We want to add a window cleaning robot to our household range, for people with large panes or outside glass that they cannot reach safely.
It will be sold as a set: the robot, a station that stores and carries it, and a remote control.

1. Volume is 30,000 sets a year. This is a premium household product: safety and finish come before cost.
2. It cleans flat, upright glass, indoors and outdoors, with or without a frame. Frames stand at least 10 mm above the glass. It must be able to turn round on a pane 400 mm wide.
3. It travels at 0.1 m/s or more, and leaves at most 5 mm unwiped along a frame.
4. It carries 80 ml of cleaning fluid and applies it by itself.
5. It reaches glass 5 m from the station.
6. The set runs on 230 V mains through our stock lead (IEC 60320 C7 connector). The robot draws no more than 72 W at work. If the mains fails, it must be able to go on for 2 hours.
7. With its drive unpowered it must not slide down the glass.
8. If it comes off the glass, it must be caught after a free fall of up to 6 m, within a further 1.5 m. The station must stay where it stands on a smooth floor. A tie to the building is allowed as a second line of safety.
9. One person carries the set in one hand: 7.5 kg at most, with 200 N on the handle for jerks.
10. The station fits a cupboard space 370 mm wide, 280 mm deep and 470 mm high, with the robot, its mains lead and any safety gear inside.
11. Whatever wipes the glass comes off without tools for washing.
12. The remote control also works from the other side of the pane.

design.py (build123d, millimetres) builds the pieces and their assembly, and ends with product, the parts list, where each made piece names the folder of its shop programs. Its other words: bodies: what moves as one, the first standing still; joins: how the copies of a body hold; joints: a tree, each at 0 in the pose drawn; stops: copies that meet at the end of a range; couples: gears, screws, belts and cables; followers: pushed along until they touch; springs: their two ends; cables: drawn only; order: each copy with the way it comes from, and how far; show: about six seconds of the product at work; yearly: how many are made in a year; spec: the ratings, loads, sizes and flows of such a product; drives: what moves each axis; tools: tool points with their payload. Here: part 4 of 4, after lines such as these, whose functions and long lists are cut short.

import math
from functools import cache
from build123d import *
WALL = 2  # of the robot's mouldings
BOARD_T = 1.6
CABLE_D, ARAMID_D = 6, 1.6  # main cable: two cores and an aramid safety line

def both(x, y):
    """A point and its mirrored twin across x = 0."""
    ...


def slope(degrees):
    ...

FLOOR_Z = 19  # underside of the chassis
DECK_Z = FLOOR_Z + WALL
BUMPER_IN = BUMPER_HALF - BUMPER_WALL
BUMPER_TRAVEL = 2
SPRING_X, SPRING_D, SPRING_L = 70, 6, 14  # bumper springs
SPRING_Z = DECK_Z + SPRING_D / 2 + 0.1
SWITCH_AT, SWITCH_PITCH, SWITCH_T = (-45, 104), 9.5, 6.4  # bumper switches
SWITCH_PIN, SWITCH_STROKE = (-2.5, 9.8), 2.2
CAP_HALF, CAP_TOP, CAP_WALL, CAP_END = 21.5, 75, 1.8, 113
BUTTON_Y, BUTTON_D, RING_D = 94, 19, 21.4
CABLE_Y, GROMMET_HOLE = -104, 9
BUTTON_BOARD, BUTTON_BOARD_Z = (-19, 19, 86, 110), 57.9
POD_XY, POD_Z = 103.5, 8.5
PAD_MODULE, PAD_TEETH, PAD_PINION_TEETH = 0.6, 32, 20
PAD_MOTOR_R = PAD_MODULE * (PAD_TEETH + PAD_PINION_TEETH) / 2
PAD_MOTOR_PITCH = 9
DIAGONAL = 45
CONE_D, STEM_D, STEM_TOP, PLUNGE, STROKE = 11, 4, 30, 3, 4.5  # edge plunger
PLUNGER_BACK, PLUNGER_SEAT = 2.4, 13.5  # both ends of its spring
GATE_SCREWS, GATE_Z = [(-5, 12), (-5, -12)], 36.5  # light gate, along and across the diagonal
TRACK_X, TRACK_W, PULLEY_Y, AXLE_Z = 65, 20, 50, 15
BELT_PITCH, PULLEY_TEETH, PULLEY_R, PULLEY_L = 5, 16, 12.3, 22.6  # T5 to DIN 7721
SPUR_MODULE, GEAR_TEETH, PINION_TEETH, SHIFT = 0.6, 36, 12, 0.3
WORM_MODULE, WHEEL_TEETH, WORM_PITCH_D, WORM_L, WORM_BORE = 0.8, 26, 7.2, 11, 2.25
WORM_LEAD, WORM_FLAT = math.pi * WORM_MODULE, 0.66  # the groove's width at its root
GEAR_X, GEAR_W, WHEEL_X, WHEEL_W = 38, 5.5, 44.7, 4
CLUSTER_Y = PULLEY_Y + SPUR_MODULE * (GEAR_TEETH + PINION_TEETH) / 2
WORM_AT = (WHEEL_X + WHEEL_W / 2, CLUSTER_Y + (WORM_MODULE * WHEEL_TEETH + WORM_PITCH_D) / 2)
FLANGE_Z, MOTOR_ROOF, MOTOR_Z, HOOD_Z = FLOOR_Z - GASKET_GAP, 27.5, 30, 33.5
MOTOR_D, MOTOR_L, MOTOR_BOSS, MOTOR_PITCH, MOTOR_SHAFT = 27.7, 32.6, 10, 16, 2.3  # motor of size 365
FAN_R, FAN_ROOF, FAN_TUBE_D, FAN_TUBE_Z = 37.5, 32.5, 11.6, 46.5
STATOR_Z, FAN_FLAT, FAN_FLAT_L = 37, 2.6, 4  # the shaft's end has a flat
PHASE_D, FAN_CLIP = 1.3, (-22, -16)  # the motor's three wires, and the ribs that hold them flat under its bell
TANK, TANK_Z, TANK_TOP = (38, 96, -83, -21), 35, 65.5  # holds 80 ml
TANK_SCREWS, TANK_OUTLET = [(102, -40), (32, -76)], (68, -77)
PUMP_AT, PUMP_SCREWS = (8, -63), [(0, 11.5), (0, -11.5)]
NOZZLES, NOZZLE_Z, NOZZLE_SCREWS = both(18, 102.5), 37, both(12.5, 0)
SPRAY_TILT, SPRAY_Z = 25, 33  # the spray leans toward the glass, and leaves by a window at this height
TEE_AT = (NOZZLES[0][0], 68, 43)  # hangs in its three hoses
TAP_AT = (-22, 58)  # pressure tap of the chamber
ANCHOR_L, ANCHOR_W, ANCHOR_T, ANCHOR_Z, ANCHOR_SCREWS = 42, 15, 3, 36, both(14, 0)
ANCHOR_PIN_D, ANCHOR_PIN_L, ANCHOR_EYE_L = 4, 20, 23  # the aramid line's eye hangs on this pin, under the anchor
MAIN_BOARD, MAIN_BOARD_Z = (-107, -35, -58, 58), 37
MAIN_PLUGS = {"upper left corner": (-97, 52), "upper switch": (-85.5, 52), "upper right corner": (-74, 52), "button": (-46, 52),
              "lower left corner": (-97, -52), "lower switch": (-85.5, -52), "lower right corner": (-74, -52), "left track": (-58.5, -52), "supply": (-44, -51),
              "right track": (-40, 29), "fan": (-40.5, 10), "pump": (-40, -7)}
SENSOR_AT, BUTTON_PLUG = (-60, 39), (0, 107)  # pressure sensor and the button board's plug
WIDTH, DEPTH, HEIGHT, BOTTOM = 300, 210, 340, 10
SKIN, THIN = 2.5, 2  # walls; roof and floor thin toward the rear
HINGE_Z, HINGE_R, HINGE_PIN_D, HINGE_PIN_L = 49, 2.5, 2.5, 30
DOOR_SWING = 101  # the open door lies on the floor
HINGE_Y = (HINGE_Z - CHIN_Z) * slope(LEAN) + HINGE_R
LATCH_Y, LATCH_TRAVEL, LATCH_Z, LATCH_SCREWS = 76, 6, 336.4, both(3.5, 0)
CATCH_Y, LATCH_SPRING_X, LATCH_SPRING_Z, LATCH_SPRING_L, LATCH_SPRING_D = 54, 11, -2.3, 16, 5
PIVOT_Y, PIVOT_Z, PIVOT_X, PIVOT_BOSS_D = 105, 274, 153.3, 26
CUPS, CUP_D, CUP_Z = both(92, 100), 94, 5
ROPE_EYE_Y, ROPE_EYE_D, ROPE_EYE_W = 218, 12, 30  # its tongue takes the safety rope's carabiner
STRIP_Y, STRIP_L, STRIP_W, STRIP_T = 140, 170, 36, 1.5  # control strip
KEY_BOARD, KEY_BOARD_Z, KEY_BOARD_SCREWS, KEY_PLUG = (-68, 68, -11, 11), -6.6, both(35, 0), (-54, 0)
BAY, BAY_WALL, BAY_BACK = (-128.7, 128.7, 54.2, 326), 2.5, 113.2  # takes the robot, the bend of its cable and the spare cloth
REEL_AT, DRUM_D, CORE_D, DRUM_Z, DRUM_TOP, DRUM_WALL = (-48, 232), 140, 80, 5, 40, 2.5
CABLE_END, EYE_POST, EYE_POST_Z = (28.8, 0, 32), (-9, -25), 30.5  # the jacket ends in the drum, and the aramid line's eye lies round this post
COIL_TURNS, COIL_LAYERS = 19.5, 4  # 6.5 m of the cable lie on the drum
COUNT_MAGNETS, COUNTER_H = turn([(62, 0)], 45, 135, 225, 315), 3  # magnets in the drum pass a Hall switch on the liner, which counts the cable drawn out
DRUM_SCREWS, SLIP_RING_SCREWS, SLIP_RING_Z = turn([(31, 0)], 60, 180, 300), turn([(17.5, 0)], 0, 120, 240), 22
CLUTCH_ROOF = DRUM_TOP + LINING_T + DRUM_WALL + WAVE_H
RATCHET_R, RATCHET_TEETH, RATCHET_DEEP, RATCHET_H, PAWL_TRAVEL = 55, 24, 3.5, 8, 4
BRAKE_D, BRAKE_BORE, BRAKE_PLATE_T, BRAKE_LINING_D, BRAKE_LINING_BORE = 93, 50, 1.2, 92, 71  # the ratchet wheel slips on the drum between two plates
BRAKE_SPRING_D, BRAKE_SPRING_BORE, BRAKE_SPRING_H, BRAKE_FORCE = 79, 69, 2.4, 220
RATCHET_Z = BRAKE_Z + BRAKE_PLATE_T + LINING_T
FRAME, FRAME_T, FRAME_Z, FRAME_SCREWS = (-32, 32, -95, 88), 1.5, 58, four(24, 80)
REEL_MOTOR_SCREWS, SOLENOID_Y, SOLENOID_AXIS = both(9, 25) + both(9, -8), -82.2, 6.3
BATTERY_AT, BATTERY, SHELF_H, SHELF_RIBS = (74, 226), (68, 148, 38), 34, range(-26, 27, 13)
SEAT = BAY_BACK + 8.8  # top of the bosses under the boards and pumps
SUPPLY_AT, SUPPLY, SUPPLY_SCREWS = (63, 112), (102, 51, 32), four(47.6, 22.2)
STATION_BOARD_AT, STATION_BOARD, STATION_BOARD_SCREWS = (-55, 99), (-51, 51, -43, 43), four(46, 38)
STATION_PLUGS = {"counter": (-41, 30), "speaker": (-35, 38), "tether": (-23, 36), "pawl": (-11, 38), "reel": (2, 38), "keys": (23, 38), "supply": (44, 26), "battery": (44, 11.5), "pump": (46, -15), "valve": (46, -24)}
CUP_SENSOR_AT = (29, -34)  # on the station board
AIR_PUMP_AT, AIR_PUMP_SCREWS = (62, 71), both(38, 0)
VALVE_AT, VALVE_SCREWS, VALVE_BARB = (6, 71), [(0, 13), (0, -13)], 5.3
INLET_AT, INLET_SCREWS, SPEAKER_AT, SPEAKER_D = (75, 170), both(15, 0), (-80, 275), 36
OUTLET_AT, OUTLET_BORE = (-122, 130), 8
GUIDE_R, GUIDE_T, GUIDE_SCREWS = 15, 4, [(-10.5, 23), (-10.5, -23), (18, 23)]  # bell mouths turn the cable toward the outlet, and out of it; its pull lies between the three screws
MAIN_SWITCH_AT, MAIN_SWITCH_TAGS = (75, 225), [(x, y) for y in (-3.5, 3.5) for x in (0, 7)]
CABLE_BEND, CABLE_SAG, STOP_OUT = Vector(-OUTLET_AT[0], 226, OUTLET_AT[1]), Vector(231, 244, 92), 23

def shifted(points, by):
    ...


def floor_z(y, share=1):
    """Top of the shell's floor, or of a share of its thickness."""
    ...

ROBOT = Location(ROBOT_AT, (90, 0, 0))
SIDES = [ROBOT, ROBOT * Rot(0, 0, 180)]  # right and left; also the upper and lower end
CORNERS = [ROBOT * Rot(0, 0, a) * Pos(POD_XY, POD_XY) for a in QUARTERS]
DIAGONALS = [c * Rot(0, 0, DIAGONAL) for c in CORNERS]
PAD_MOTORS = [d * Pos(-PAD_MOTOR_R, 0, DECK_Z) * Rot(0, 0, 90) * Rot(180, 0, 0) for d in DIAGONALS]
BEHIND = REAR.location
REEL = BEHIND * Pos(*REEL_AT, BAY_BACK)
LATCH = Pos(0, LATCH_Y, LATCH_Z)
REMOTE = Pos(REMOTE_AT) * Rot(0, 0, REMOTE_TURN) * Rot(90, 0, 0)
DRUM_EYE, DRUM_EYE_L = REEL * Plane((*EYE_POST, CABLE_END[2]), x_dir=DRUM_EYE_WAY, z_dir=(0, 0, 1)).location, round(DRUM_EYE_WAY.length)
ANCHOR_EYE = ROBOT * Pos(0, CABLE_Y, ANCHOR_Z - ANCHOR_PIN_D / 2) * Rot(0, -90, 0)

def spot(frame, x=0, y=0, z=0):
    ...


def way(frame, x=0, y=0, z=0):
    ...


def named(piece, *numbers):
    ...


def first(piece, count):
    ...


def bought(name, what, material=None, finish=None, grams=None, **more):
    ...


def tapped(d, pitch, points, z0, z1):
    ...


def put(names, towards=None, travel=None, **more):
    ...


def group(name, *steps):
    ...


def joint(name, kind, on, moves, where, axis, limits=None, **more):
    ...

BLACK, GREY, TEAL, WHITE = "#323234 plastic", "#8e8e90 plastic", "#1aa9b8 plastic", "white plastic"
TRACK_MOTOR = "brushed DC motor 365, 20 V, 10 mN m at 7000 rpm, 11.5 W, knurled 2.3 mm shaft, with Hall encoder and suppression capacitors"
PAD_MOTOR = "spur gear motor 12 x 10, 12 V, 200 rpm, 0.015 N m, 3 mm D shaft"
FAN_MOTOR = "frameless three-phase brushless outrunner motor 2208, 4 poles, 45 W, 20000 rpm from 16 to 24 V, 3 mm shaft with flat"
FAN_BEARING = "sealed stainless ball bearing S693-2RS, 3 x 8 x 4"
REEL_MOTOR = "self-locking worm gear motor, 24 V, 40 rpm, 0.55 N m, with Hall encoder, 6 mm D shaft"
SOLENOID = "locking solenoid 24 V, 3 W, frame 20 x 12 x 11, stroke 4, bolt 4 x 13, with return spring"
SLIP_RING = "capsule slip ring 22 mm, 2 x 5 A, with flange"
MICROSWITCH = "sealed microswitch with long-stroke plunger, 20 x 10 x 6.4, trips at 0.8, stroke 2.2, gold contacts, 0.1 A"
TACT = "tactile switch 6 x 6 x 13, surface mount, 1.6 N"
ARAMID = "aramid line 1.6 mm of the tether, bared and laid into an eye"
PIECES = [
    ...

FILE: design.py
    bought("Track motor", TRACK_MOTOR, "steel", "nickel", 68, threads=tapped(2.5, 0.45, both(MOTOR_PITCH / 2, 0), 0, 3.5)), bought("Track motor shaft", TRACK_MOTOR, "steel", "steel", 3),
    bought("Pad motor", PAD_MOTOR, "steel", "zinc steel", 9.2, threads=tapped(1.6, 0.35, both(PAD_MOTOR_PITCH / 2, 0), 0, -1.5)), bought("Pad motor shaft", PAD_MOTOR, "steel", "steel", 0.75),
    bought("Fan motor stator", FAN_MOTOR, "steel", "copper", 15), bought("Fan motor rotor", FAN_MOTOR, "steel", "nickel", 22),
    bought("Fan bearing outer ring", FAN_BEARING, "stainless steel", "stainless steel", 0.55), bought("Fan bearing inner ring", FAN_BEARING, "stainless steel", "stainless steel", 0.3),
    bought("Light gate", "slotted optical sensor module, 6 mm slot, 3.3 V, with plug", "plastic", "black plastic", 1.5),
    bought("Bumper switch", MICROSWITCH, "pbt", "black plastic", 1.6), bought("Switch plunger", MICROSWITCH, "pbt", "red plastic", 0.02),
    bought("Start switch", TACT, "pa6", "black plastic", 0.25), bought("Start switch stem", TACT, "pom", "grey plastic", 0.1),
    bought("Water pump", "micro diaphragm water pump 12 V, 1.2 W, 100 ml/min, 1.5 bar, with barbed ports", "plastic", WHITE, 18),
    bought("Spray nozzle", "fan jet spray nozzle, 0.3 mm orifice, 42 ml/min at 1 bar, with anti-drip valve, barb and foot", "plastic", "grey plastic", 1.5),
    bought("Pick-up hose", "silicone tube 1.5 x 2.5, 54 long", "silicone", "clear", 0.2), bought("Pick-up weight", "stainless sinker 6.5 x 9 for a 2.5 mm tube", "stainless steel", "stainless steel", 2),
    bought("Air valve", "silicone duckbill valve with 8 mm flange", "silicone", "clear", 0.1),
    bought("Tube tee", "barbed tee for 2 x 4 tube", "PP", WHITE, 0.2), bought("Stitching", "polyester sewing thread, tex 70", "polyester thread", "#a86a35 fabric", 0.02),
    bought("Cable ferrule", "copper oval crimp sleeve for 1.6 mm line", "copper", "copper", 0.9), bought("Eye washer", "washer DIN 9021, 3.7 x 11 x 0.8", "steel", "zinc steel", 0.5),
    bought("Anchor eye", ARAMID, "aramid cord", "yellow fabric", 0.15), bought("Drum eye", ARAMID, "aramid cord", "yellow fabric", 0.3),
    bought("Reel motor", REEL_MOTOR, "zinc alloy", "zinc alloy", 147, threads=tapped(3, 0.5, REEL_MOTOR_SCREWS, 0, 5)), bought("Reel motor shaft", REEL_MOTOR, "steel", "steel", 8.6),
    bought("Pawl solenoid", SOLENOID, "zinc steel", "zinc steel", 10.3, threads=tapped(2, 0.4, [(0, 5), (0, -5)], 0, -1)), bought("Pawl plunger", SOLENOID, "steel", "steel", 2.2),
    bought("Slip ring", SLIP_RING, "plastic", "black plastic", 18), bought("Slip ring rotor", SLIP_RING, "plastic", "black plastic", 5), bought("Rotor sleeve", "silicone tube 7 x 11, 4 long", "silicone", "clear", 0.25),
    bought("Clutch spring", "wave spring washer for bearing 6203, 39.6 x 33.2 x 0.5, 70 N", "spring steel", "bright steel", 1.44, flexible=True),
    bought("Brake spring", f"wave spring washer for bearing 6208, {BRAKE_SPRING_D} x {BRAKE_SPRING_BORE} x 0.8, {BRAKE_FORCE} N", "spring steel", "bright steel", 7.3, flexible=True),
    bought("Wound cable", "tether cable 6 mm, 2 x 0.75 mm2 with aramid core, 1400 N, 7 m", "rubber", "black rubber", 370),
    bought("Battery pack", "lithium-ion battery pack 5S3P of 18650 cells, 18.5 V, 9.6 Ah, with protection board, 10 A fuse and thermistor", "lithium-ion cells", "blue plastic", 740),
    bought("Power supply", "open frame power supply, class II, 100-240 V to 24 V, 5.9 A, 140 W without a fan, fused, 102 x 51 x 32", "FR4", "green plastic", 190),
    bought("Mains inlet", "IEC appliance inlet C8, 2.5 A, screwed", "pbt", "black plastic", 5),
    bought("Vacuum pump", "diaphragm vacuum pump 370, 24 V, 4 W, 60 kPa, with check valve", "steel", "nickel", 68), bought("Vent valve", "solenoid vent valve 24 V, 1.5 W, closed at rest, on a manifold with four barbs", "steel", "zinc steel", 15),
    bought("Speaker", "mylar loudspeaker 36 mm, 8 ohm, 0.5 W", "steel", "zinc steel", 7), bought("Safety rope", "braided polyester safety rope 5 mm, 4 m, with carabiner, in a hank", "polyester rope", "black fabric", 90),
    bought("Mains lead", "mains lead 1.8 m with Europlug and IEC C7 connector, in a hank", "PVC", "black rubber", 85),
    bought("Coin cell", "lithium coin cell CR2032, 3 V", "stainless steel", "nickel", 3), bought("Cell retainer", "surface mount retainer clip for a 20 mm coin cell", "phosphor bronze", "nickel", 0.7, flexible=True),
]

UP, DOWN, FORE, AFT, RIGHT, LEFT = [0, 0, 1], [0, 0, -1], [0, -1, 0], [0, 1, 0], [1, 0, 0], [-1, 0, 0]
TRACKS = list(zip((1, 2), ("right", "left"), SIDES))
PODS = list(zip((1, 2, 3, 4), ("upper right", "upper left", "lower left", "lower right"), CORNERS, PAD_MOTORS))
ENDS = list(zip((1, 2), ("upper", "lower"), SIDES))
SPUR_RATIO, BELT_TRAVEL = GEAR_TEETH / PINION_TEETH, PULLEY_TEETH * BELT_PITCH / 360  # mm of glass a degree


def track_unit(n, side, frame):
    out, inward = way(frame, x=1), way(frame, x=-1)
    two, bushes = (2 * n - 1, 2 * n), named("Bush", *range(4 * n - 3, 4 * n + 1))
    return group(
        f"{side} track unit", put(f"Track case-{n}"),
        group(f"{side} running gear", put(f"Track belt-{n}"),
              group(f"{side} drive axle", put(f"Drive shaft-{n}"), put(f"Pulley half-{n}", out, 35)), put(f"@{side} drive axle", inward, 35),
              group(f"{side} idler axle", put(f"Idler shaft-{n}"), put(f"Pulley half-{n + 2}", inward, 20)), put(f"@{side} idler axle", inward, 35),
              put(named("Pulley half", n + 4, n + 6), out, 20), put(bushes[0::2], inward, 20), put(bushes[1::2], out, 10), put(f"Drive gear-{n}", inward, 10),
              group(f"{side} cluster", put(f"Wheel pin-{n}"), put(f"Worm wheel-{n}", out, 20), put(f"Thrust washer-{n}", out, 10)), put(f"@{side} cluster", way(frame, y=1), 20)),
        put(f"@{side} running gear", AFT, 30),
        group(f"{side} motor", put(f"Track motor-{n}, Track motor shaft-{n}"), put(f"Worm-{n}", AFT, 15)),  # the shaft's far end is backed while the worm is pressed on
        put(f"@{side} motor", FORE, 25, lead=WORM_LEAD, at=spot(frame, *WORM_AT, AXLE_Z)), put(named("Track motor locking screw", *two), AFT, 25),
        group(f"{side} lid", put(f"Track lid-{n}"), put(f"Scraper-{n}", FORE, 20)), put(f"@{side} lid", AFT, 25), put(named("Case screw", *two), AFT, 15), put(f"Track gasket-{n}", FORE, 60))


def corner_unit(n, name):
    return [group(f"{name} spindle", put(f"Pad spindle-{n}"), put(f"Plunger spring-{n}", AFT, 15), put(f"Edge plunger-{n}", AFT, 35), put(f"Plunger clip-{n}", way(DIAGONALS[n - 1], x=-1), 8)),
            group(f"{name} pad", put(f"Pad carrier-{n}"), put(f"Corner pad-{n}", AFT, 10))]


ROBOT_ORDER = [
    put("Chassis-1"),
    *[step for n, side, frame in TRACKS for step in (track_unit(n, side, frame), put(f"@{side} track unit", AFT, 70))], put(first("Track screw", 8), AFT, 20),
    group("fan", put("Fan housing-1"), put("Fan gasket-1", AFT, 5),
          group("fan motor", put("Fan motor stator-1, Fan motor rotor-1"), put("Fan bearing outer ring-2, Fan bearing inner ring-2", AFT, 25)),  # each bearing is pressed on by its inner ring, with the rotor's bell on the anvil
          put("@fan motor", FORE, 30), put("Fan bearing outer ring-1, Fan bearing inner ring-1", AFT, 15),
          group("wheel", put("Impeller-1"), put("Impeller shroud-1", AFT, 5)), put("@wheel", AFT, 15)),
    put("@fan", FORE, 50), put(first("Fan screw", 4), FORE, 20),
    *[put(f"Pad motor-{n}, Pad motor shaft-{n}", FORE, 45) for n, *_ in PODS], put(first("Pad motor locking screw", 8), AFT, 12), put(first("Pad pinion", 4), AFT, 10),
    *[step for n, name, *_ in PODS for step in (corner_unit(n, name)[0], put(f"@{name} spindle", AFT, 25))],
    put(first("Pod", 4), AFT, 25), put(first("Pod screw", 8), FORE, 20), put(first("Light gate", 4), FORE, 20), put(first("Gate screw", 8), FORE, 12),
    *[put(f"Bumper switch-{n}, Switch plunger-{n}", FORE, 30) for n, *_ in ENDS], put(first("Switch screw", 4), FORE, 20),
    put("Water pump-1, Spray nozzle-1, Spray nozzle-2, Tube tee-1", FORE, 40), put(first("Spray screw", 6), FORE, 25),
    group("tank", put("Tank base-1"), group("pick-up", put("Pick-up hose-1"), put("Pick-up weight-1", AFT, 8)), put("@pick-up", FORE, 8), put("Tank-1", FORE, 30)), put("@tank", FORE, 40), put(first("Tank screw", 2), FORE, 35), put("Filler seal-1", FORE, 8),
    put("Main board-1", FORE, 35), put(first("Main board screw", 4), FORE, 15),
    # The tether's end, with its eye and two loose contacts, passes guide, outlet, stop, grommet and anchor; the contacts then click into their plug
    group("eye", put("Anchor eye-1"), put("Cable ferrule-1", FORE, 15), put("Anchor pin-1", RIGHT, 15)), put("@eye", FORE, 25), put("Cable anchor-1", FORE, 25), put(first("Anchor screw", 2), FORE, 20),
    put("Bumper-1", FORE, 60), put(first("Bumper spring", 4), FORE, 50),
    group("cover", put("Top cover-1"), put("Strap-1, Light ring-1", FORE, 10), put(first("Stitching", 2), FORE, 5), put("Button cap-1, Strap cap-1", FORE, 15),
          group("cable cap", put("Cable cap-1"), put("Grommet-1", FORE, 8)), put("@cable cap", FORE, 15), put(first("Cap screw", 6), AFT, 15),
          group("button board", put("Button board-1"), put("Start switch-1, Start switch stem-1", FORE, 5)), put("Start button-1", AFT, 20), put("@button board", AFT, 20), put(first("Button board screw", 2), AFT, 10)),
    put("@cover", FORE, 30), put(first("Cover screw", 4), AFT, 50), group("plug", put("Filler plug-1"), put("Air valve-1", AFT, 10)), put("@plug", FORE, 15),
    put("Chamber gasket-1", AFT, 25), put("Cloth plate-1", AFT, 25), put(first("Plate screw", 4), AFT, 25), *[put(f"Hook tape-{n}, Loop tape-{n}", AFT, 10) for n in range(1, 9)], put("Cloth-1", AFT, 10),
    *[step for n, name, *_ in PODS for step in (corner_unit(n, name)[1], put(f"@{name} pad", AFT, 15))],
]
STATION_ORDER = [
    put("Station shell-1"), put(first("Foot", 4), DOWN, 12), put("Pivot insert-1", RIGHT, 10), put("Pivot insert-2", LEFT, 10),
    *[step for n in (1, 2) for step in (group(f"cup {n}", put(f"Cup carrier-{n}"), put(f"Suction cup-{n}", DOWN, 8)), put(f"@cup {n}", DOWN, 25))], put("Floor plate-1", path=[[0, 0, 12], [0, 170, 0]]), put(first("Cup screw", 8), UP, 15),
    group("door", put("Door-1"), put("Door trim-1", FORE, 5), put("Right hinge block-1, Left hinge block-1", AFT, 15), put("Hinge pin-1", RIGHT, 70), put("Hinge pin-2", LEFT, 70)),
    put("@door", path=[[0, 0, 36], [0, -80, 0]]), put(first("Hinge screw", 2), FORE, 25),
    put("Latch knob-1", UP, 10), group("bolt", put("Latch bolt-1"), put("Latch spring-1", RIGHT, 12)), put("@bolt", DOWN, 15), put(first("Latch screw", 2), DOWN, 12),
    group("strip", put("Control strip-1"), put("Station keypad-1", DOWN, 10), put("Key board-1", DOWN, 8), put(first("Key board screw", 2), DOWN, 10)),
    group("liner", put("Bay liner-1"), put("Cloth-2", FORE, 110), put("Slip ring-1, Slip ring rotor-1", AFT, 30), put(first("Slip ring screw", 3), AFT, 12), put("Rotor sleeve-1", AFT, 8), put("Drum counter-1", AFT, 30),
          group("drum", put("Drum-1"), put(first("Counter magnet", 4), FORE, 8), group("hub", put("Clutch hub-1"), put("Clutch lining-1", FORE, 5)), put("@hub", AFT, 5), put("Clutch spring-1", AFT, 15), put("Ratchet flange-1", AFT, 20),
                put("Brake spring-1", AFT, 12), put("Brake plate-1", AFT, 12), group("ratchet", put("Ratchet wheel-1"), put("Brake lining-1", FORE, 5), put("Brake lining-2", AFT, 8)), put("@ratchet", AFT, 12), put("Brake plate-2", AFT, 12), put(first("Drum screw", 3), AFT, 22),
                group("drum eye", put("Drum eye-1"), put("Cable ferrule-2", way(DRUM_EYE, x=1), 15)), put("@drum eye", FORE, 35), put("Eye washer-1", FORE, 30), put("Eye screw-1", FORE, 35), put("Wound cable-1", in_place="wound")),
          put("@drum", AFT, 60),
          put("Power supply-1, Station board-1, Vacuum pump-1, Vent valve-1", AFT, 60), put(first("Supply screw", 4) + first("Station board screw", 4) + first("Pump and valve screw", 4), AFT, 40),
          group("reel drive", put("Reel frame-1"), put("Reel motor-1, Reel motor shaft-1", AFT, 20), put(first("Reel motor locking screw", 4), FORE, 15), put("Pawl guide-1", FORE, 15), put(first("Pawl guide screw", 2), AFT, 12), put("Pawl solenoid-1, Pawl plunger-1", FORE, 15), put(first("Solenoid locking screw", 2), AFT, 8)),
          put("@reel drive", AFT, 25), put(first("Frame screw", 4), AFT, 15),
          put("Battery pack-1", AFT, 60), group("bar", put("Battery bar-1"), put("Battery pad-1", FORE, 5)), put("@bar", AFT, 20), put(first("Bar screw", 2), AFT, 15),
          put("Cable guide-1", AFT, 20), put(first("Cable guide screw", len(GUIDE_SCREWS)), AFT, 20)),
    put("@liner", AFT, 220), put(first("Liner screw", 4), AFT, 200), put("@strip", UP, 20),
    group("rear", put("Rear panel-1"), put("Speaker-1", FORE, 10), put("Main switch-1, Mains inlet-1", AFT, 28), put(first("Inlet screw", 2), AFT, 14), put(first("Flap magnet", 2), AFT, 8)),
    put("@rear", AFT, 70), put(first("Panel screw", 4), AFT, 70),
    put("Mains lead-1", AFT, 50), put("Safety rope-1", AFT, 50),  # both are stowed; in use the lead goes to the inlet, and the rope ties the floor plate's eye to the building
    group("flap", put("Accessory flap-1"), put(first("Keeper magnet", 2), FORE, 6)), put("@flap", AFT, 10),
    put("Cable stop-1", AFT, 20),  # slid over the tether's free end, and bonded there
    put("Handle-1", UP, 90), *[put(f"{piece}-{n}", side, 20) for piece in ("Pivot wave washer", "Pivot screw", "Pivot cap") for n, side in ((1, RIGHT), (2, LEFT))],  # the screws lock by a nylon patch
]
REMOTE_ORDER = [
    put("Remote case-1"), group("remote board", put("Remote board-1"), put("Cell retainer-1", way(REMOTE, z=-1), 5), put("Coin cell-1", UP, 20)),
    *[put(names, way(REMOTE, z=-1), 15) for names in ("Remote keypad-1", "@remote board", "Remote back-1", first("Remote screw", 3))],
]


def listed(steps):
    """All copies that these steps put in."""
    return [name for step in steps for name in (listed(step["steps"]) if "group" in step else step["put"]) if name[0] != "@"]


MOVING = {
    "door": ["Door-1", "Door trim-1", *first("Hinge pin", 2)],
    "latch": ["Latch knob-1", "Latch bolt-1", *first("Latch screw", 2)],
    "handle": ["Handle-1", *first("Pivot cap", 2)],
    "reel hub": ["Reel motor shaft-1", "Clutch hub-1", "Clutch lining-1"],
    "drum": ["Drum-1", *first("Counter magnet", 4), "Ratchet flange-1", "Clutch spring-1", "Brake spring-1", *first("Brake plate", 2), "Wound cable-1", "Drum eye-1", "Cable ferrule-2", "Eye washer-1", "Eye screw-1", "Slip ring rotor-1", "Rotor sleeve-1", *first("Drum screw", 3)],
    "ratchet": ["Ratchet wheel-1", *first("Brake lining", 2)],
    "pawl": ["Pawl plunger-1"],
    "fan wheel": ["Fan motor rotor-1", "Impeller-1", "Impeller shroud-1", *first("Fan bearing inner ring", 2)],
    "bumper": ["Bumper-1"],
    "button": ["Start button-1", "Start switch stem-1"],
}
PAWL_OUT = {"pawl": -PAWL_TRAVEL}
JOINTS = [
    joint("door", "hinge", "station", "door", [0, HINGE_Y, HINGE_Z], RIGHT, [0, DOOR_SWING], after={"latch": LATCH_TRAVEL}, holds_by=["Latch bolt-1", "Door-1"]),
    joint("latch", "slide", "station", "latch", spot(LATCH), RIGHT, [0, LATCH_TRAVEL]),
    joint("handle", "hinge", "station", "handle", [0, PIVOT_Y, PIVOT_Z], LEFT, [0, 90], holds_by=["Pivot wave washer-1", "Handle-1"]),
    joint("reel", "hinge", "station", "reel hub", spot(REEL, z=FRAME_Z), AFT, after=PAWL_OUT),
    joint("clutch", "hinge", "reel hub", "drum", spot(REEL, z=CLUTCH_ROOF), AFT, after=PAWL_OUT, holds_by=["Clutch spring-1", "Clutch hub-1"]),
    joint("brake", "hinge", "drum", "ratchet", spot(REEL, z=RATCHET_Z), AFT, after=PAWL_OUT, holds_by=["Brake plate-1", "Brake lining-1"]),
    joint("pawl", "slide", "station", "pawl", spot(REEL, 0, SOLENOID_Y, FRAME_Z - SOLENOID_AXIS), UP, [-PAWL_TRAVEL, 0]),
    # The tracks drive and turn the robot anywhere on a pane of 4 m, which is not drawn
    joint("travel", "turn-slide", "station", "robot", spot(ROBOT), UP, {"slide": [-380, 3400], "turn": [-180, 180]}, about=FORE),
    joint("fan", "hinge", "robot", "fan wheel", spot(ROBOT, z=STATOR_Z), FORE),
    joint("bumper", "slide", "robot", "bumper", spot(ROBOT, z=DECK_Z), UP, [-BUMPER_TRAVEL, BUMPER_TRAVEL]),  # only along the tracks
    joint("button", "slide", "robot", "button", spot(ROBOT, 0, BUTTON_Y, BUTTON_BOARD_Z + BOARD_T + 3), AFT, [0, 0.25]),
]
JOINS = [
    ["Door trim-1", "Door-1", "glue"], ["Control strip-1", "Station shell-1", "glue"], ["Battery pad-1", "Battery bar-1", "glue"], ["Speaker-1", "Rear panel-1", "glue"],
    ["Drum counter-1", "Bay liner-1", "glue"], *[[f"Counter magnet-{n}", "Drum-1", "press"] for n in range(1, 5)],
    ["Clutch hub-1", "Reel motor shaft-1", "press"], ["Clutch lining-1", "Clutch hub-1", "glue"], ["Main switch-1", "Rear panel-1", "snap"],
    ["Rotor sleeve-1", "Slip ring rotor-1", "press"], ["Rotor sleeve-1", "Drum-1", "press"],
    ["Cable ferrule-1", "Anchor eye-1", "crimp"], ["Anchor eye-1", "Anchor pin-1", "linked"], ["Anchor pin-1", "Chassis-1", "press"], ["Cable ferrule-2", "Drum eye-1", "crimp"], ["Drum eye-1", "Drum-1", "linked"],
    ["Pick-up hose-1", "Tank base-1", "press"], ["Pick-up weight-1", "Pick-up hose-1", "press"], ["Air valve-1", "Filler plug-1", "press"],
    ["Mains lead-1", "Rear panel-1", "rests"], ["Safety rope-1", "Mains lead-1", "rests"], ["Cell retainer-1", "Remote board-1", "solder"], ["Coin cell-1", "Cell retainer-1", "clamp"], ["Cloth-2", "Bay liner-1", "rests"],
    ["Chamber gasket-1", "Chassis-1", "glue"], ["Fan gasket-1", "Fan housing-1", "glue"], ["Fan motor stator-1", "Fan housing-1", "glue"], ["Impeller-1", "Fan motor rotor-1", "glue"],
    ["Impeller shroud-1", "Impeller-1", "weld"], ["Tank-1", "Tank base-1", "weld"],  # ultrasonic; the ridges that melt are not drawn
    ["Start switch-1", "Button board-1", "solder"], ["Start button-1", "Start switch stem-1", "press"], ["Filler plug-1", "Tank-1", "press"],
    *[[f"Foot-{n}", "Station shell-1", "press"] for n in range(1, 5)],  # tight, with a barb behind the floor
    *[[f"Pivot insert-{n}", "Station shell-1", "press"] for n in (1, 2)],  # knurled, and melted in with a hot tip
    *[pair for n in range(1, 9) for pair in ([f"Hook tape-{n}", "Cloth plate-1", "glue"], [f"Loop tape-{n}", "Cloth-1", "sew"])],  # hook and loop peel apart for washing; the spare cloth's tapes are not drawn
    *[pair for n in (1, 2) for pair in (
        [f"Stitching-{n}", "Strap-1", "sew"], [f"Brake lining-{n}", "Ratchet wheel-1", "glue"], [f"Hinge pin-{n}", "Door-1", "press"], [f"Pivot cap-{n}", "Handle-1", "press"], [f"Suction cup-{n}", f"Cup carrier-{n}", "glue"],
        [f"Flap magnet-{n}", "Rear panel-1", "glue"], [f"Keeper magnet-{n}", "Accessory flap-1", "glue"], [f"Keeper magnet-{n}", f"Flap magnet-{n}", "magnet"],
        [f"Fan bearing outer ring-{n}", "Fan housing-1", "glue"], [f"Fan bearing inner ring-{n}", "Fan motor rotor-1", "press"])],
]
STOPS = [
    *[{"joint": "handle", "at": a, "between": ["Handle-1", "Station shell-1"]} for a in (0, 90)],
    *[{"joint": "latch", "at": s, "between": ["Latch knob-1", "Station shell-1"]} for s in (0, LATCH_TRAVEL)],
    *[{"joint": "bumper", "at": s, "between": ["Bumper-1", "Chassis-1"]} for s in (-BUMPER_TRAVEL, BUMPER_TRAVEL)],
]
DRIVES = [
    {"joint": "fan", "by": ["Fan motor stator-1", "Fan motor rotor-1"], "rated": 0.02, "peak": 0.05, "speed": 120000},
    {"joint": "reel", "by": ["Reel motor-1", "Reel motor shaft-1"], "rated": 0.55, "peak": 1, "speed": 240},
    {"joint": "pawl", "by": ["Pawl solenoid-1", "Pawl plunger-1"], "rated": 0.6, "peak": 4, "speed": 100},
]
SPRINGS = [{"copy": "Latch spring-1", "from": ["latch", spot(LATCH, LATCH_SPRING_X, 0, LATCH_SPRING_Z)], "to": ["station", spot(LATCH, LATCH_SPRING_X + LATCH_SPRING_L, 0, LATCH_SPRING_Z)]}]
COUPLES, FOLLOWERS = [], []

for n, side, frame in TRACKS:  # a positive turn climbs
    MOVING |= {f"{side} drive axle": [f"Drive shaft-{n}", f"Drive gear-{n}", *named("Pulley half", n, n + 4)], f"{side} idler": [f"Idler shaft-{n}", *named("Pulley half", n + 2, n + 6)],
               f"{side} cluster": [f"Worm wheel-{n}"], f"{side} rotor": [f"Track motor shaft-{n}", f"Worm-{n}"]}
    JOINTS += [joint(f"{side} track", "hinge", "robot", f"{side} drive axle", spot(frame, TRACK_X, PULLEY_Y, AXLE_Z), LEFT),
               joint(f"{side} idler", "hinge", "robot", f"{side} idler", spot(frame, TRACK_X, -PULLEY_Y, AXLE_Z), LEFT),
               joint(f"{side} cluster", "hinge", "robot", f"{side} cluster", spot(frame, WHEEL_X, CLUSTER_Y, AXLE_Z), LEFT),
               joint(f"{side} rotor", "hinge", "robot", f"{side} rotor", spot(frame, *WORM_AT, MOTOR_Z), FORE)]
    COUPLES += [{"follows": f"{side} idler", "drive": f"{side} track", "between": named("Pulley half", n + 2, n), "belt": f"Track belt-{n}"},
                {"follows": f"{side} cluster", "drive": f"{side} track", "ratio": -SPUR_RATIO, "between": [f"Worm wheel-{n}", f"Drive gear-{n}"]},
                {"follows": f"{side} rotor", "drive": f"{side} cluster", "ratio": WHEEL_TEETH * way(frame, x=1)[0], "between": [f"Worm-{n}", f"Worm wheel-{n}"]}]
    DRIVES += [{"joint": f"{side} track", "by": [f"Track motor-{n}", f"Track motor shaft-{n}"], "rated": 0.3, "peak": 0.6, "speed": 540}]
    JOINS += [[f"Worm-{n}", f"Track motor shaft-{n}", "press"], [f"Drive gear-{n}", f"Drive shaft-{n}", "press"], [f"Scraper-{n}", f"Track lid-{n}", "snap"]]
    JOINS += [[f"Pulley half-{n + k}", f"{shaft} shaft-{n}", "press"] for k, shaft in ((0, "Drive"), (2, "Idler"), (4, "Drive"), (6, "Idler"))]

for n, name, frame, motor in PODS:
    MOVING |= {f"{name} pad": [f"Pad spindle-{n}", f"Pad carrier-{n}", f"Corner pad-{n}"], f"{name} pinion": [f"Pad motor shaft-{n}", f"Pad pinion-{n}"], f"{name} plunger": [f"Edge plunger-{n}", f"Plunger clip-{n}"]}
    JOINTS += [joint(f"{name} pad", "hinge", "robot", f"{name} pad", spot(frame, z=DECK_Z), FORE), joint(f"{name} pinion", "hinge", "robot", f"{name} pinion", spot(motor), FORE),
               joint(f"{name} plunger", "slide", f"{name} pad", f"{name} plunger", spot(frame, z=FLOOR_Z), FORE, [0, STROKE])]
    COUPLES += [{"follows": f"{name} pinion", "drive": f"{name} pad", "ratio": -PAD_TEETH / PAD_PINION_TEETH, "between": [f"Pad pinion-{n}", f"Pad spindle-{n}"]}]
    DRIVES += [{"joint": f"{name} pad", "by": [f"Pad motor-{n}", f"Pad motor shaft-{n}"], "rated": 0.02, "peak": 0.08, "speed": 750}]
    JOINS += [[f"Pad pinion-{n}", f"Pad motor shaft-{n}", "press"], [f"Pad carrier-{n}", f"Pad spindle-{n}", "snap"], [f"Corner pad-{n}", f"Pad carrier-{n}", "glue"], [f"Plunger clip-{n}", f"Edge plunger-{n}", "snap"]]
    STOPS += [{"joint": f"{name} plunger", "at": 0, "between": [f"Plunger clip-{n}", f"Pad spindle-{n}"]}, {"joint": f"{name} plunger", "at": STROKE, "between": [f"Edge plunger-{n}", f"Pad spindle-{n}"]}]
    SPRINGS += [{"copy": f"Plunger spring-{n}", "from": [f"{name} plunger", spot(frame, z=PLUNGER_BACK)], "to": [f"{name} pad", spot(frame, z=PLUNGER_SEAT)]}]

for n, end, frame in ENDS:
    MOVING[f"{end} switch pin"] = [f"Switch plunger-{n}"]
    JOINTS += [joint(f"{end} switch", "slide", "robot", f"{end} switch pin", spot(frame, *shifted([SWITCH_PIN], SWITCH_AT)[0], DECK_Z + SWITCH_T / 2), way(frame, y=-1), [0, SWITCH_STROKE])]
    FOLLOWERS += [{"joint": f"{end} switch", "between": [f"Switch plunger-{n}", "Bumper-1"], "toward": -1}]
    SPRINGS += [{"copy": f"Bumper spring-{2 * n - 1 + k}", "from": ["robot", spot(frame, x, y, SPRING_Z)], "to": ["bumper", spot(frame, x, BUMPER_IN, SPRING_Z)]} for k, (x, y) in enumerate(both(SPRING_X, BUMPER_IN - SPRING_L))]


def lead(d, finish, body, frame, *corners):
    """A cable along straight runs, bent at each corner to 3.3 diameters or to the corner's fourth number."""
    places = [(frame * Pos(*c[:3])).position for c in corners]
    ways = [(b - a).normalized() for a, b in zip(places, places[1:])]
    through = [(places[0], ways[0])]
    for corner, place, before, after in zip(corners[1:], places[1:], ways, ways[1:]):
        back = (corner[3] if len(corner) > 3 else 3.3 * d) * slope(before.get_angle(after) / 2)
        through += [(place - before * back, before), (place + after * back, after)]
    through.append((places[-1], ways[-1]))
    return {"d": d, "finish": finish, "through": [[body, [round(v, 2) for v in p], [round(v, 4) for v in w]] for p, w in through]}


def twin(cable):
    """The same way for two wires side by side, a red and a black one."""
    beside = lambda side: [[body, [round(v + 0.4 * side * cable["d"], 2) for v in p], w] for body, p, w in cable["through"]]
    return [{**cable, "finish": finish, "through": beside(side)} for side, finish in ((1, RED), (-1, "black plastic"))]


def from_main(plug, d, finish, high, *corners, pin=0):
    """A lead that rises from its plug on the main board; pin: how far from the plug's middle."""
    place = shifted([MAIN_PLUGS[plug]], (pin, 0))[0]
    return lead(d, finish, "robot", ROBOT, (*place, MAIN_BOARD_Z + BOARD_T + 1), (*place, high), *corners)


def from_station(plug, d, finish, high, *corners, pin=0):
    """A lead that rises so high from its plug on the station board."""
    place = shifted(shifted([STATION_PLUGS[plug]], STATION_BOARD_AT), (0, pin))[0]
    return lead(d, finish, "station", BEHIND, (*place, SEAT + BOARD_T + 1), (*place, SEAT + high), *corners)


def corner_leads(end, y):
    """To the pad motor and the light gate of both corners at one end; y is 1 or -1."""
    motor, gate = (POD_XY - r * math.cos(math.radians(DIAGONAL)) for r in (PAD_MOTOR_R, 5))
    to_motor = lambda x, tag: [(x * (motor + tag), y * (motor - tag), z) for z in (57, DECK_Z + 26.5)]
    to_gate = lambda x: [(x * gate, y * gate, 60), (x * gate, y * gate, GATE_Z + 6)]
    across = lambda z: [(-66, y * 94.5, z), (58, y * 94.5, z)]
    leads = [from_main(f"{end} left corner", 2.4, PALE, 60, (-92, y * 66, 60), *to_gate(-1), pin=3), from_main(f"{end} right corner", 2.4, PALE, 48.6, *across(48.6), (78, y * 96, 60), *to_gate(1), pin=3)]
    for pole, (tag, pin) in enumerate(((2.8, -4.6), (-2.8, -1.2))):
        leads += [twin(from_main(f"{end} left corner", WIRE, RED, 57, (-92, y * 66, 57), *to_motor(-1, tag), pin=pin))[pole],
                  twin(from_main(f"{end} right corner", WIRE, RED, 46, *across(46), (70, y * 94, 57), *to_motor(1, tag), pin=pin))[pole]]
    return leads


def power_leads():
    """The plus of the pack and that of the power supply each go by one pole of the main switch; the minuses and the thermistor go straight to the board."""
    pack = lambda x: [(BATTERY_AT[0] + x, 168, BAY_BACK + z) for z in (BATTERY[2] + 14, BATTERY[2])]
    supply = lambda y: [(SUPPLY_AT[0] - 46, SUPPLY_AT[1] + y, SEAT + z) for z in (38, 11)]
    tag = lambda k, back: [(*shifted(MAIN_SWITCH_TAGS, MAIN_SWITCH_AT)[k], DEPTH - y) for y in (back, 18)]
    return [lead(CORE, RED, "station", BEHIND, *pack(-12)[::-1], (BATTERY_AT[0] - 12, 200, DEPTH - 34), *tag(0, 34)),
            from_station("battery", CORE, RED, 41, (30, 146, SEAT + 41), (54, 190, DEPTH - 39), *tag(1, 39), pin=-4),
            from_station("battery", CORE, "black plastic", 37, (22, 148, SEAT + 41), *pack(-24)), from_station("battery", WIRE, PALE, 34, (16, 150, SEAT + 41), *pack(-29), pin=4),
            lead(CORE, RED, "station", BEHIND, *supply(3)[::-1], (26, 150, SEAT + 46), (44, 228, DEPTH - 30), *tag(2, 30)),
            from_station("supply", CORE, RED, 44, (12, 156, SEAT + 50), (40, 240, DEPTH - 36), (82, 246, DEPTH - 36), *tag(3, 36), pin=-2),
            from_station("supply", CORE, "black plastic", 38, *supply(-3), pin=2)]


def fan_leads():
    """Three phases, side by side, flat on the housing under the motor's bell."""
    low, knee = FAN_ROOF + WALL + PHASE_D / 2, FAN_CLIP[0] - 5
    return [lead(PHASE_D, finish, "robot", ROBOT, *[(*shifted([MAIN_PLUGS["fan"]], (0, 2.5 * k))[0], z) for z in (MAIN_BOARD_Z + BOARD_T + 1, 52)], (knee, k * PHASE_D, 52), (knee, k * PHASE_D, low), (-8, k * PHASE_D, low))
            for k, finish in ((-1, RED), (0, "yellow plastic"), (1, "blue plastic"))]


def tether():
    """From the coil round the guide, out through the rear panel, and up to the anchor in the robot."""
    coil, grommet = spot(REEL, -CORE_D / 2 - COIL_LAYERS * CABLE_D, 0, (DRUM_Z + DRUM_TOP) / 2), spot(ROBOT, 0, CABLE_Y, CAP_TOP)
    rise = (CABLE_SAG.X, CABLE_SAG.Y - 10, grommet[2] - 70)
    low = lead(CABLE_D, DARK, "station", Location(), coil, (CABLE_BEND.X, coil[1], CABLE_BEND.Z, 19), (*CABLE_BEND, 19), (*CABLE_SAG, 38), rise)
    high = lead(CABLE_D, DARK, "robot", Location(), tuple(CABLE_SAG), (*rise, 150), (grommet[0], grommet[1] - 22, grommet[2], 19), spot(ANCHOR_EYE, ANCHOR_EYE_L))
    return {**low, "through": low["through"][:-1] + high["through"][2:]}


def windings():
    """The way of the wound cable's middle, by quarter turns, from the drum's core out through its layers."""
    middle, quarters, through = (DRUM_Z + DRUM_TOP) / 2, round(4 * COIL_TURNS), []
    for k in range(1, quarters):
        layer, frame = (COIL_LAYERS - 0.5) * k / quarters, REEL * Rot(0, 0, 90 * k)
        through.append(["station", spot(frame, (CORE_D + CABLE_D) / 2 + layer * CABLE_D, 0, middle + (CABLE_END[2] - middle) * math.cos(math.pi * layer)), way(frame, y=1)])
    return through


def tether_cores():
    """Out of the slip ring's rotor, through all 7 m of the tether, and from the end of its jacket, slack, to the main board."""
    start = lead(CORE, RED, "drum", REEL, (0, 0, SLIP_RING_Z + 12), (CORE_D / 2 + 1, 0, CABLE_END[2] - 0.3))
    jacket = ANCHOR_Z - ANCHOR_PIN_D / 2 + ANCHOR_EYE_L
    end = lead(CORE, RED, "robot", ROBOT, (0, CABLE_Y, jacket), (0, CABLE_Y + 4, jacket - 5), (-6, -86, jacket - 5), (-26, -76, jacket - 5), (*MAIN_PLUGS["supply"], 58), (*MAIN_PLUGS["supply"], MAIN_BOARD_Z + BOARD_T + 1))
    return {**start, "through": start["through"] + windings() + TETHER["through"] + end["through"][1:]}


# Supply rails, all leads but the tether
#   Mains, 230 V 0.5 A: inlet, two cores, fused class II power supply
#   24 V 5.9 A: power supply, main switch, diode on the station board. At work it gives 3.5 A, and 5 A while both tracks stall
#   22 V 5 A: step-up converter on the station board, from the battery (18.5 V, 9.6 Ah; 7.5 A at most) through the main switch's other pole. It takes over without software, and the robot gets 20.7 V until the pack is empty
#     An INA180 amplifies the mean voltage of its shunt, so the controller counts what is drawn from the pack
#   20.7 V 1.5 A: BQ24610 charger, with precharge, end of charge, timer and a window of 0 to 45 C by the pack's thermistor. It is off while the robot works; the controller then reads the pack's own voltage, and gives no start without it
#   Tether, 3.4 A, 4.8 A while both tracks stall: 5 A fuse on the station board, slip ring, wound cable, plug "supply" of the main board
#   12 V 1.5 A and 3.3 V 0.5 A: step-down converters on the main board. 3.3 V 0.5 A: converter on the station board
#   3 V 30 mA: coin cell of the remote, which reaches the robot by Bluetooth, also through the pane
# Robot, from the main board
#   Track motors, 0.58 A, limited to 1.15 A: a DRV8871 bridge each; six cores with the encoder's, plugs "left track" and "right track"
#   Fan, 2 A: DRV10987 sensorless three-phase driver, always on the 24 V rail; three cores, plug "fan"
#   Pad motors, 0.05 A each: one MOSFET on 12 V. Light gates: four inputs. Five cores to each corner, plugs "... corner"
#   Water pump, 0.1 A in pulses of 0.3 s, 0.4 ml each: a MOSFET on 12 V, plug "pump"
#   Bumper switches: two inputs, plugs "upper switch" and "lower switch". A frame meets the bumper's corner guards; a bead under 8 mm shows as a knock on the inertial sensor
#   Vacuum: sensor on the board, piped to the chamber
#   Start button and its lamps: plug "button". A stop takes off tracks, pads and spray, never the fan
# Station, from the station board
#   Reel motor, 0.3 A, limited to 1.15 A: DRV8871 bridge; six cores with the encoder's, plug "reel". It only winds in, on a key, until the cable's stop makes the clutch slip
#   Pawl solenoid 0.13 A, vacuum pump 0.17 A, vent valve 0.06 A: a MOSFET each, plugs "pawl", "pump", "valve"
#     The pawl is drawn back only while a hand draws out the cable for a window, or the reel winds. At work it is in, without power, and the cable hangs slack
#     The drum's counter, a Hall switch on 3.3 V, plug "counter", lets the pawl in at the length set for the window
#   Cups' vacuum: sensor on the board, piped to the valve's manifold. The pump tops it up; under 45 kPa there is no start, and the robot is called back
#   Speaker: class D amplifier, plug "speaker", of a series that fits no 24 V socket. Keys and lamps: nine cores, plug "keys"
DARK, RED, PALE, CLEAR_TUBE = "black rubber", "red plastic", "white plastic", "clear"
WIRE, CORE = 1.1, 1.9  # over the insulation: 0.2 and 0.75 mm2; thin cores for signals are drawn bundled
MOTOR_PLUG = (WORM_AT[0], WORM_AT[1] - 11, MOTOR_Z + MOTOR_L + 4.5)
SWITCH_TAG = (SWITCH_AT[0] + 0.8, SWITCH_AT[1] - 9, DECK_Z + SWITCH_T / 2)
PUMP_PORTS = [(PUMP_AT[0] + 11, PUMP_AT[1] + y, DECK_Z + 12) for y in (-4, 4)]
NOZZLE_PORTS = [[(x, y - back, NOZZLE_Z + back * slope(SPRAY_TILT)) for back in (13, 5.5)] for x, y in NOZZLES]
SOLENOID_TAG = (REEL_AT[0] - 6, REEL_AT[1] + SOLENOID_Y - 9.5, BAY_BACK + FRAME_Z - 4)
MOTOR_LEAD_Y = BAY_BACK + FRAME_Z + 14
opposite = lambda p: (-p[0], -p[1], p[2])
TETHER = tether()
CABLES = [
    TETHER, *twin(tether_cores()),
    *twin(from_main("left track", CORE, RED, MOTOR_PLUG[2], opposite(MOTOR_PLUG))),
    *twin(from_main("right track", CORE, RED, 51.5, (32, 40, 51.5), (MOTOR_PLUG[0], 55, MOTOR_PLUG[2]), MOTOR_PLUG)),
    *fan_leads(),
    *twin(from_main("pump", WIRE, RED, 50, (PUMP_AT[0] - 23, PUMP_AT[1], 50), (PUMP_AT[0] - 23, PUMP_AT[1], DECK_Z + 16.5))),
    *twin(from_main("button", CORE, PALE, 50, (-20, 76, 50), (0, 90, 42), (*BUTTON_PLUG, 42), (*BUTTON_PLUG, BUTTON_BOARD_Z - 1))),
    *twin(from_main("upper switch", WIRE, PALE, 53, (SWITCH_TAG[0], 82, 53), (SWITCH_TAG[0], 82, SWITCH_TAG[2]), SWITCH_TAG)),
    *twin(from_main("lower switch", WIRE, PALE, 51, (-68, -94.5, 51), (32, -91, 51), (32, -91, SWITCH_TAG[2]), opposite(SWITCH_TAG))),
    *corner_leads("upper", 1), *corner_leads("lower", -1),
    lead(4, CLEAR_TUBE, "robot", ROBOT, (*TANK_OUTLET, TANK_Z), (*TANK_OUTLET, DECK_Z + 2.1, 12), (50, -72.5, DECK_Z + 2.1), (32, *PUMP_PORTS[0][1:]), PUMP_PORTS[0]),
    lead(4, CLEAR_TUBE, "robot", ROBOT, PUMP_PORTS[1], (45, PUMP_PORTS[1][1], 32.5), (45, 18, 32.5), (40, 30, 40), (TEE_AT[0], 52, TEE_AT[2]), (TEE_AT[0], TEE_AT[1] - 4, TEE_AT[2])),
    lead(4, CLEAR_TUBE, "robot", ROBOT, (TEE_AT[0], TEE_AT[1] + 4, TEE_AT[2]), *NOZZLE_PORTS[0]),
    lead(4, CLEAR_TUBE, "robot", ROBOT, (TEE_AT[0] - 6, *TEE_AT[1:]), (-TEE_AT[0], *TEE_AT[1:]), *NOZZLE_PORTS[1]),
    lead(4, CLEAR_TUBE, "robot", ROBOT, (*TAP_AT, DECK_Z + 6), (*TAP_AT, 42), (-35, 52, 63), (*SENSOR_AT, 63), (*SENSOR_AT, MAIN_BOARD_Z + BOARD_T + 4)),
    *[lead(1.8, finish, "station", BEHIND, (INLET_AT[0] + x, INLET_AT[1], DEPTH - 21), (INLET_AT[0] + x, INLET_AT[1], SEAT + 43), (SUPPLY_AT[0] + 46, SUPPLY_AT[1] + x, SEAT + 39), (SUPPLY_AT[0] + 46, SUPPLY_AT[1] + x, SEAT + 11))
      for x, finish in ((4.3, "brown plastic"), (-4.3, "blue plastic"))],
    *power_leads(),
    *twin(from_station("tether", CORE, RED, 24, (-85, 150, SEAT + 24), (-85, 156, BAY_BACK + 2.4), (REEL_AT[0], 176, BAY_BACK + 2.4), (REEL_AT[0], REEL_AT[1] - 11, BAY_BACK + 2.4))),
    *twin(from_station("reel", CORE, RED, 34, (-8, 136, SEAT + 34), (-8, 156, MOTOR_LEAD_Y), (-8, 318, MOTOR_LEAD_Y), (REEL_AT[0] + 8, 318, MOTOR_LEAD_Y), (REEL_AT[0] + 8, REEL_AT[1] + 69, MOTOR_LEAD_Y))),
    *twin(from_station("pawl", WIRE, RED, SOLENOID_TAG[2] - SEAT, (SOLENOID_TAG[0] - 6, *SOLENOID_TAG[1:]), SOLENOID_TAG)),
    *twin(from_station("speaker", WIRE, PALE, 40, (-90, 160, 180), (*SPEAKER_AT, 190), (*SPEAKER_AT, DEPTH - SKIN - 5.5))),
    from_station("counter", WIRE, PALE, 10, (-92, 148, SEAT + 10), (-92, 153, BAY_BACK + 1.5), (-92, REEL_AT[1] + COUNT_MAGNETS[2][1] - 4, BAY_BACK + 1.5)),
    from_station("keys", 2.4, PALE, 40, (20, 150, SEAT + 42), (20, 305, SEAT + 42), (-KEY_PLUG[0], 314, STRIP_Y), (-KEY_PLUG[0], HEIGHT + KEY_BOARD_Z - 1, STRIP_Y)),
    *twin(from_station("pump", WIRE, RED, 36, (103, 78, SEAT + 36), (103, AIR_PUMP_AT[1], SEAT + 13.5), (AIR_PUMP_AT[0] + 30, AIR_PUMP_AT[1], SEAT + 13.5))),
    *twin(from_station("valve", WIRE, RED, 32, (*VALVE_AT, SEAT + 32), (*VALVE_AT, SEAT + 22))),
    lead(4, CLEAR_TUBE, "station", BEHIND, (VALVE_AT[0] - 9, VALVE_AT[1] - 6, SEAT + 19), *[(*shifted([CUP_SENSOR_AT], STATION_BOARD_AT)[0], SEAT + z) for z in (19, BOARD_T + 4)]),
    lead(6, CLEAR_TUBE, "station", BEHIND, (VALVE_AT[0] + 9, VALVE_AT[1] - 6, SEAT + 19), (AIR_PUMP_AT[0] - 30, AIR_PUMP_AT[1] - 6, SEAT + 19)),
    *[lead(6, CLEAR_TUBE, "station", BEHIND, (VALVE_AT[0] + math.copysign(VALVE_BARB, x), VALVE_AT[1] - 10, SEAT + 13), (VALVE_AT[0] + math.copysign(VALVE_BARB, x), 39, SEAT + 13), (x, 39, y), (x, BOTTOM + 12.1, y)) for x, y in CUPS],
]
# A fall: the pawl holds the ratchet wheel, and the drum slips in its brake. With the clutch that is 6 N m, or 95 to 140 N of cable.
BRAKE_TORQUE = 2 * 0.3 * BRAKE_FORCE * (BRAKE_LINING_D + BRAKE_LINING_BORE) / 4  # N mm; two faces, cork on steel
SNATCH, BEND_SHARE = 700, 0.8  # N; a bell mouth passes on this share of it


def cleaning(place, heading, seconds, runs):
    """The robot drives to that place on the window and turns to that heading, with fan and pads running."""
    moves = {"travel.slide": place, "travel.turn": heading, "fan": 3600 * runs}
    moves |= {f"{side} track": (place + way(frame, x=TRACK_X)[0] * math.radians(heading)) / BELT_TRAVEL for _, side, frame in TRACKS}
    return {"move": moves | {f"{name} pad": 720 * runs for _, name, *_ in PODS}, "seconds": seconds, "steady": True}


product = {
    "name": "Window cleaning robot with carry station",
    "yearly": 30000,
    "pieces": {name: words for piece in PIECES for name, words in piece.items()},
    "bodies": {"station": [], "robot": [name for name in listed(ROBOT_ORDER) if not any(name in body for body in MOVING.values())], **MOVING},
    "joins": JOINS,
    "joints": JOINTS,
    "stops": STOPS,
    "couples": COUPLES,
    "followers": FOLLOWERS,
    "springs": SPRINGS,
    "drives": DRIVES,
    "cables": CABLES,
    "order": [*STATION_ORDER, group("robot", *ROBOT_ORDER), put("@robot", RIGHT, 100), group("remote", *REMOTE_ORDER), put("@remote", UP, 20)],
    "show": [
        {"move": {f"{name} plunger": PLUNGE for _, name, *_ in PODS} | {"button": 0.25}, "seconds": 0.3},
        {"move": {"button": 0, **PAWL_OUT}, "seconds": 0.1},
        {"move": {"clutch": 360, "handle": 90}, "seconds": 0.7},
        {"move": {"pawl": 0}, "seconds": 0.1},
        cleaning(140, 0, 1, 1),
        cleaning(140, 30, 0.5, 2),
        cleaning(140, 0, 0.5, 3),
        {"move": {"bumper": -BUMPER_TRAVEL}, "seconds": 0.15},
        {"move": {"bumper": 0}, "seconds": 0.15},
        cleaning(-100, 0, 1.7, 5),
        cleaning(0, 0, 0.7, 6),
        {"move": {"latch": LATCH_TRAVEL, **PAWL_OUT}, "seconds": 0.2},
        {"move": {"door": DOOR_SWING, "reel": -360}, "seconds": 1.5},
    ],
    "tools": [{"on": "Tank-1", "at": spot(ROBOT, sum(TANK[:2]) / 2, sum(TANK[2:]) / 2, TANK_TOP), "payload_kg": 0.08}],
    "spec": {
        "volts": 230, "watts": 72, "run_hours": 2,  # at work; charging takes 34 W
        "grams": 6800,
        "loads": [
            {"on": "Cable anchor-1", "newtons": SNATCH, "way": FORE}, *[{"on": "Cable guide-1", "newtons": BEND_SHARE * SNATCH, "way": to} for to in (AFT, UP)],
            {"on": "Rear panel-1", "newtons": SNATCH, "way": UP, "at": spot(BEHIND, OUTLET_AT[0], OUTLET_AT[1] + OUTLET_BORE, DEPTH - SKIN)},
            {"on": "Floor plate-1", "newtons": SNATCH, "way": AFT, "at": [0, ROPE_EYE_Y + ROPE_EYE_D / 2, floor_z(ROPE_EYE_Y)]},
            {"on": "Pawl guide-1", "newtons": round(2.5 * BRAKE_TORQUE / RATCHET_R), "way": LEFT},  # a brake that sticks breaks away higher
            {"on": "Handle-1", "newtons": 200, "way": UP},  # three times the set's weight
        ],
    },
}
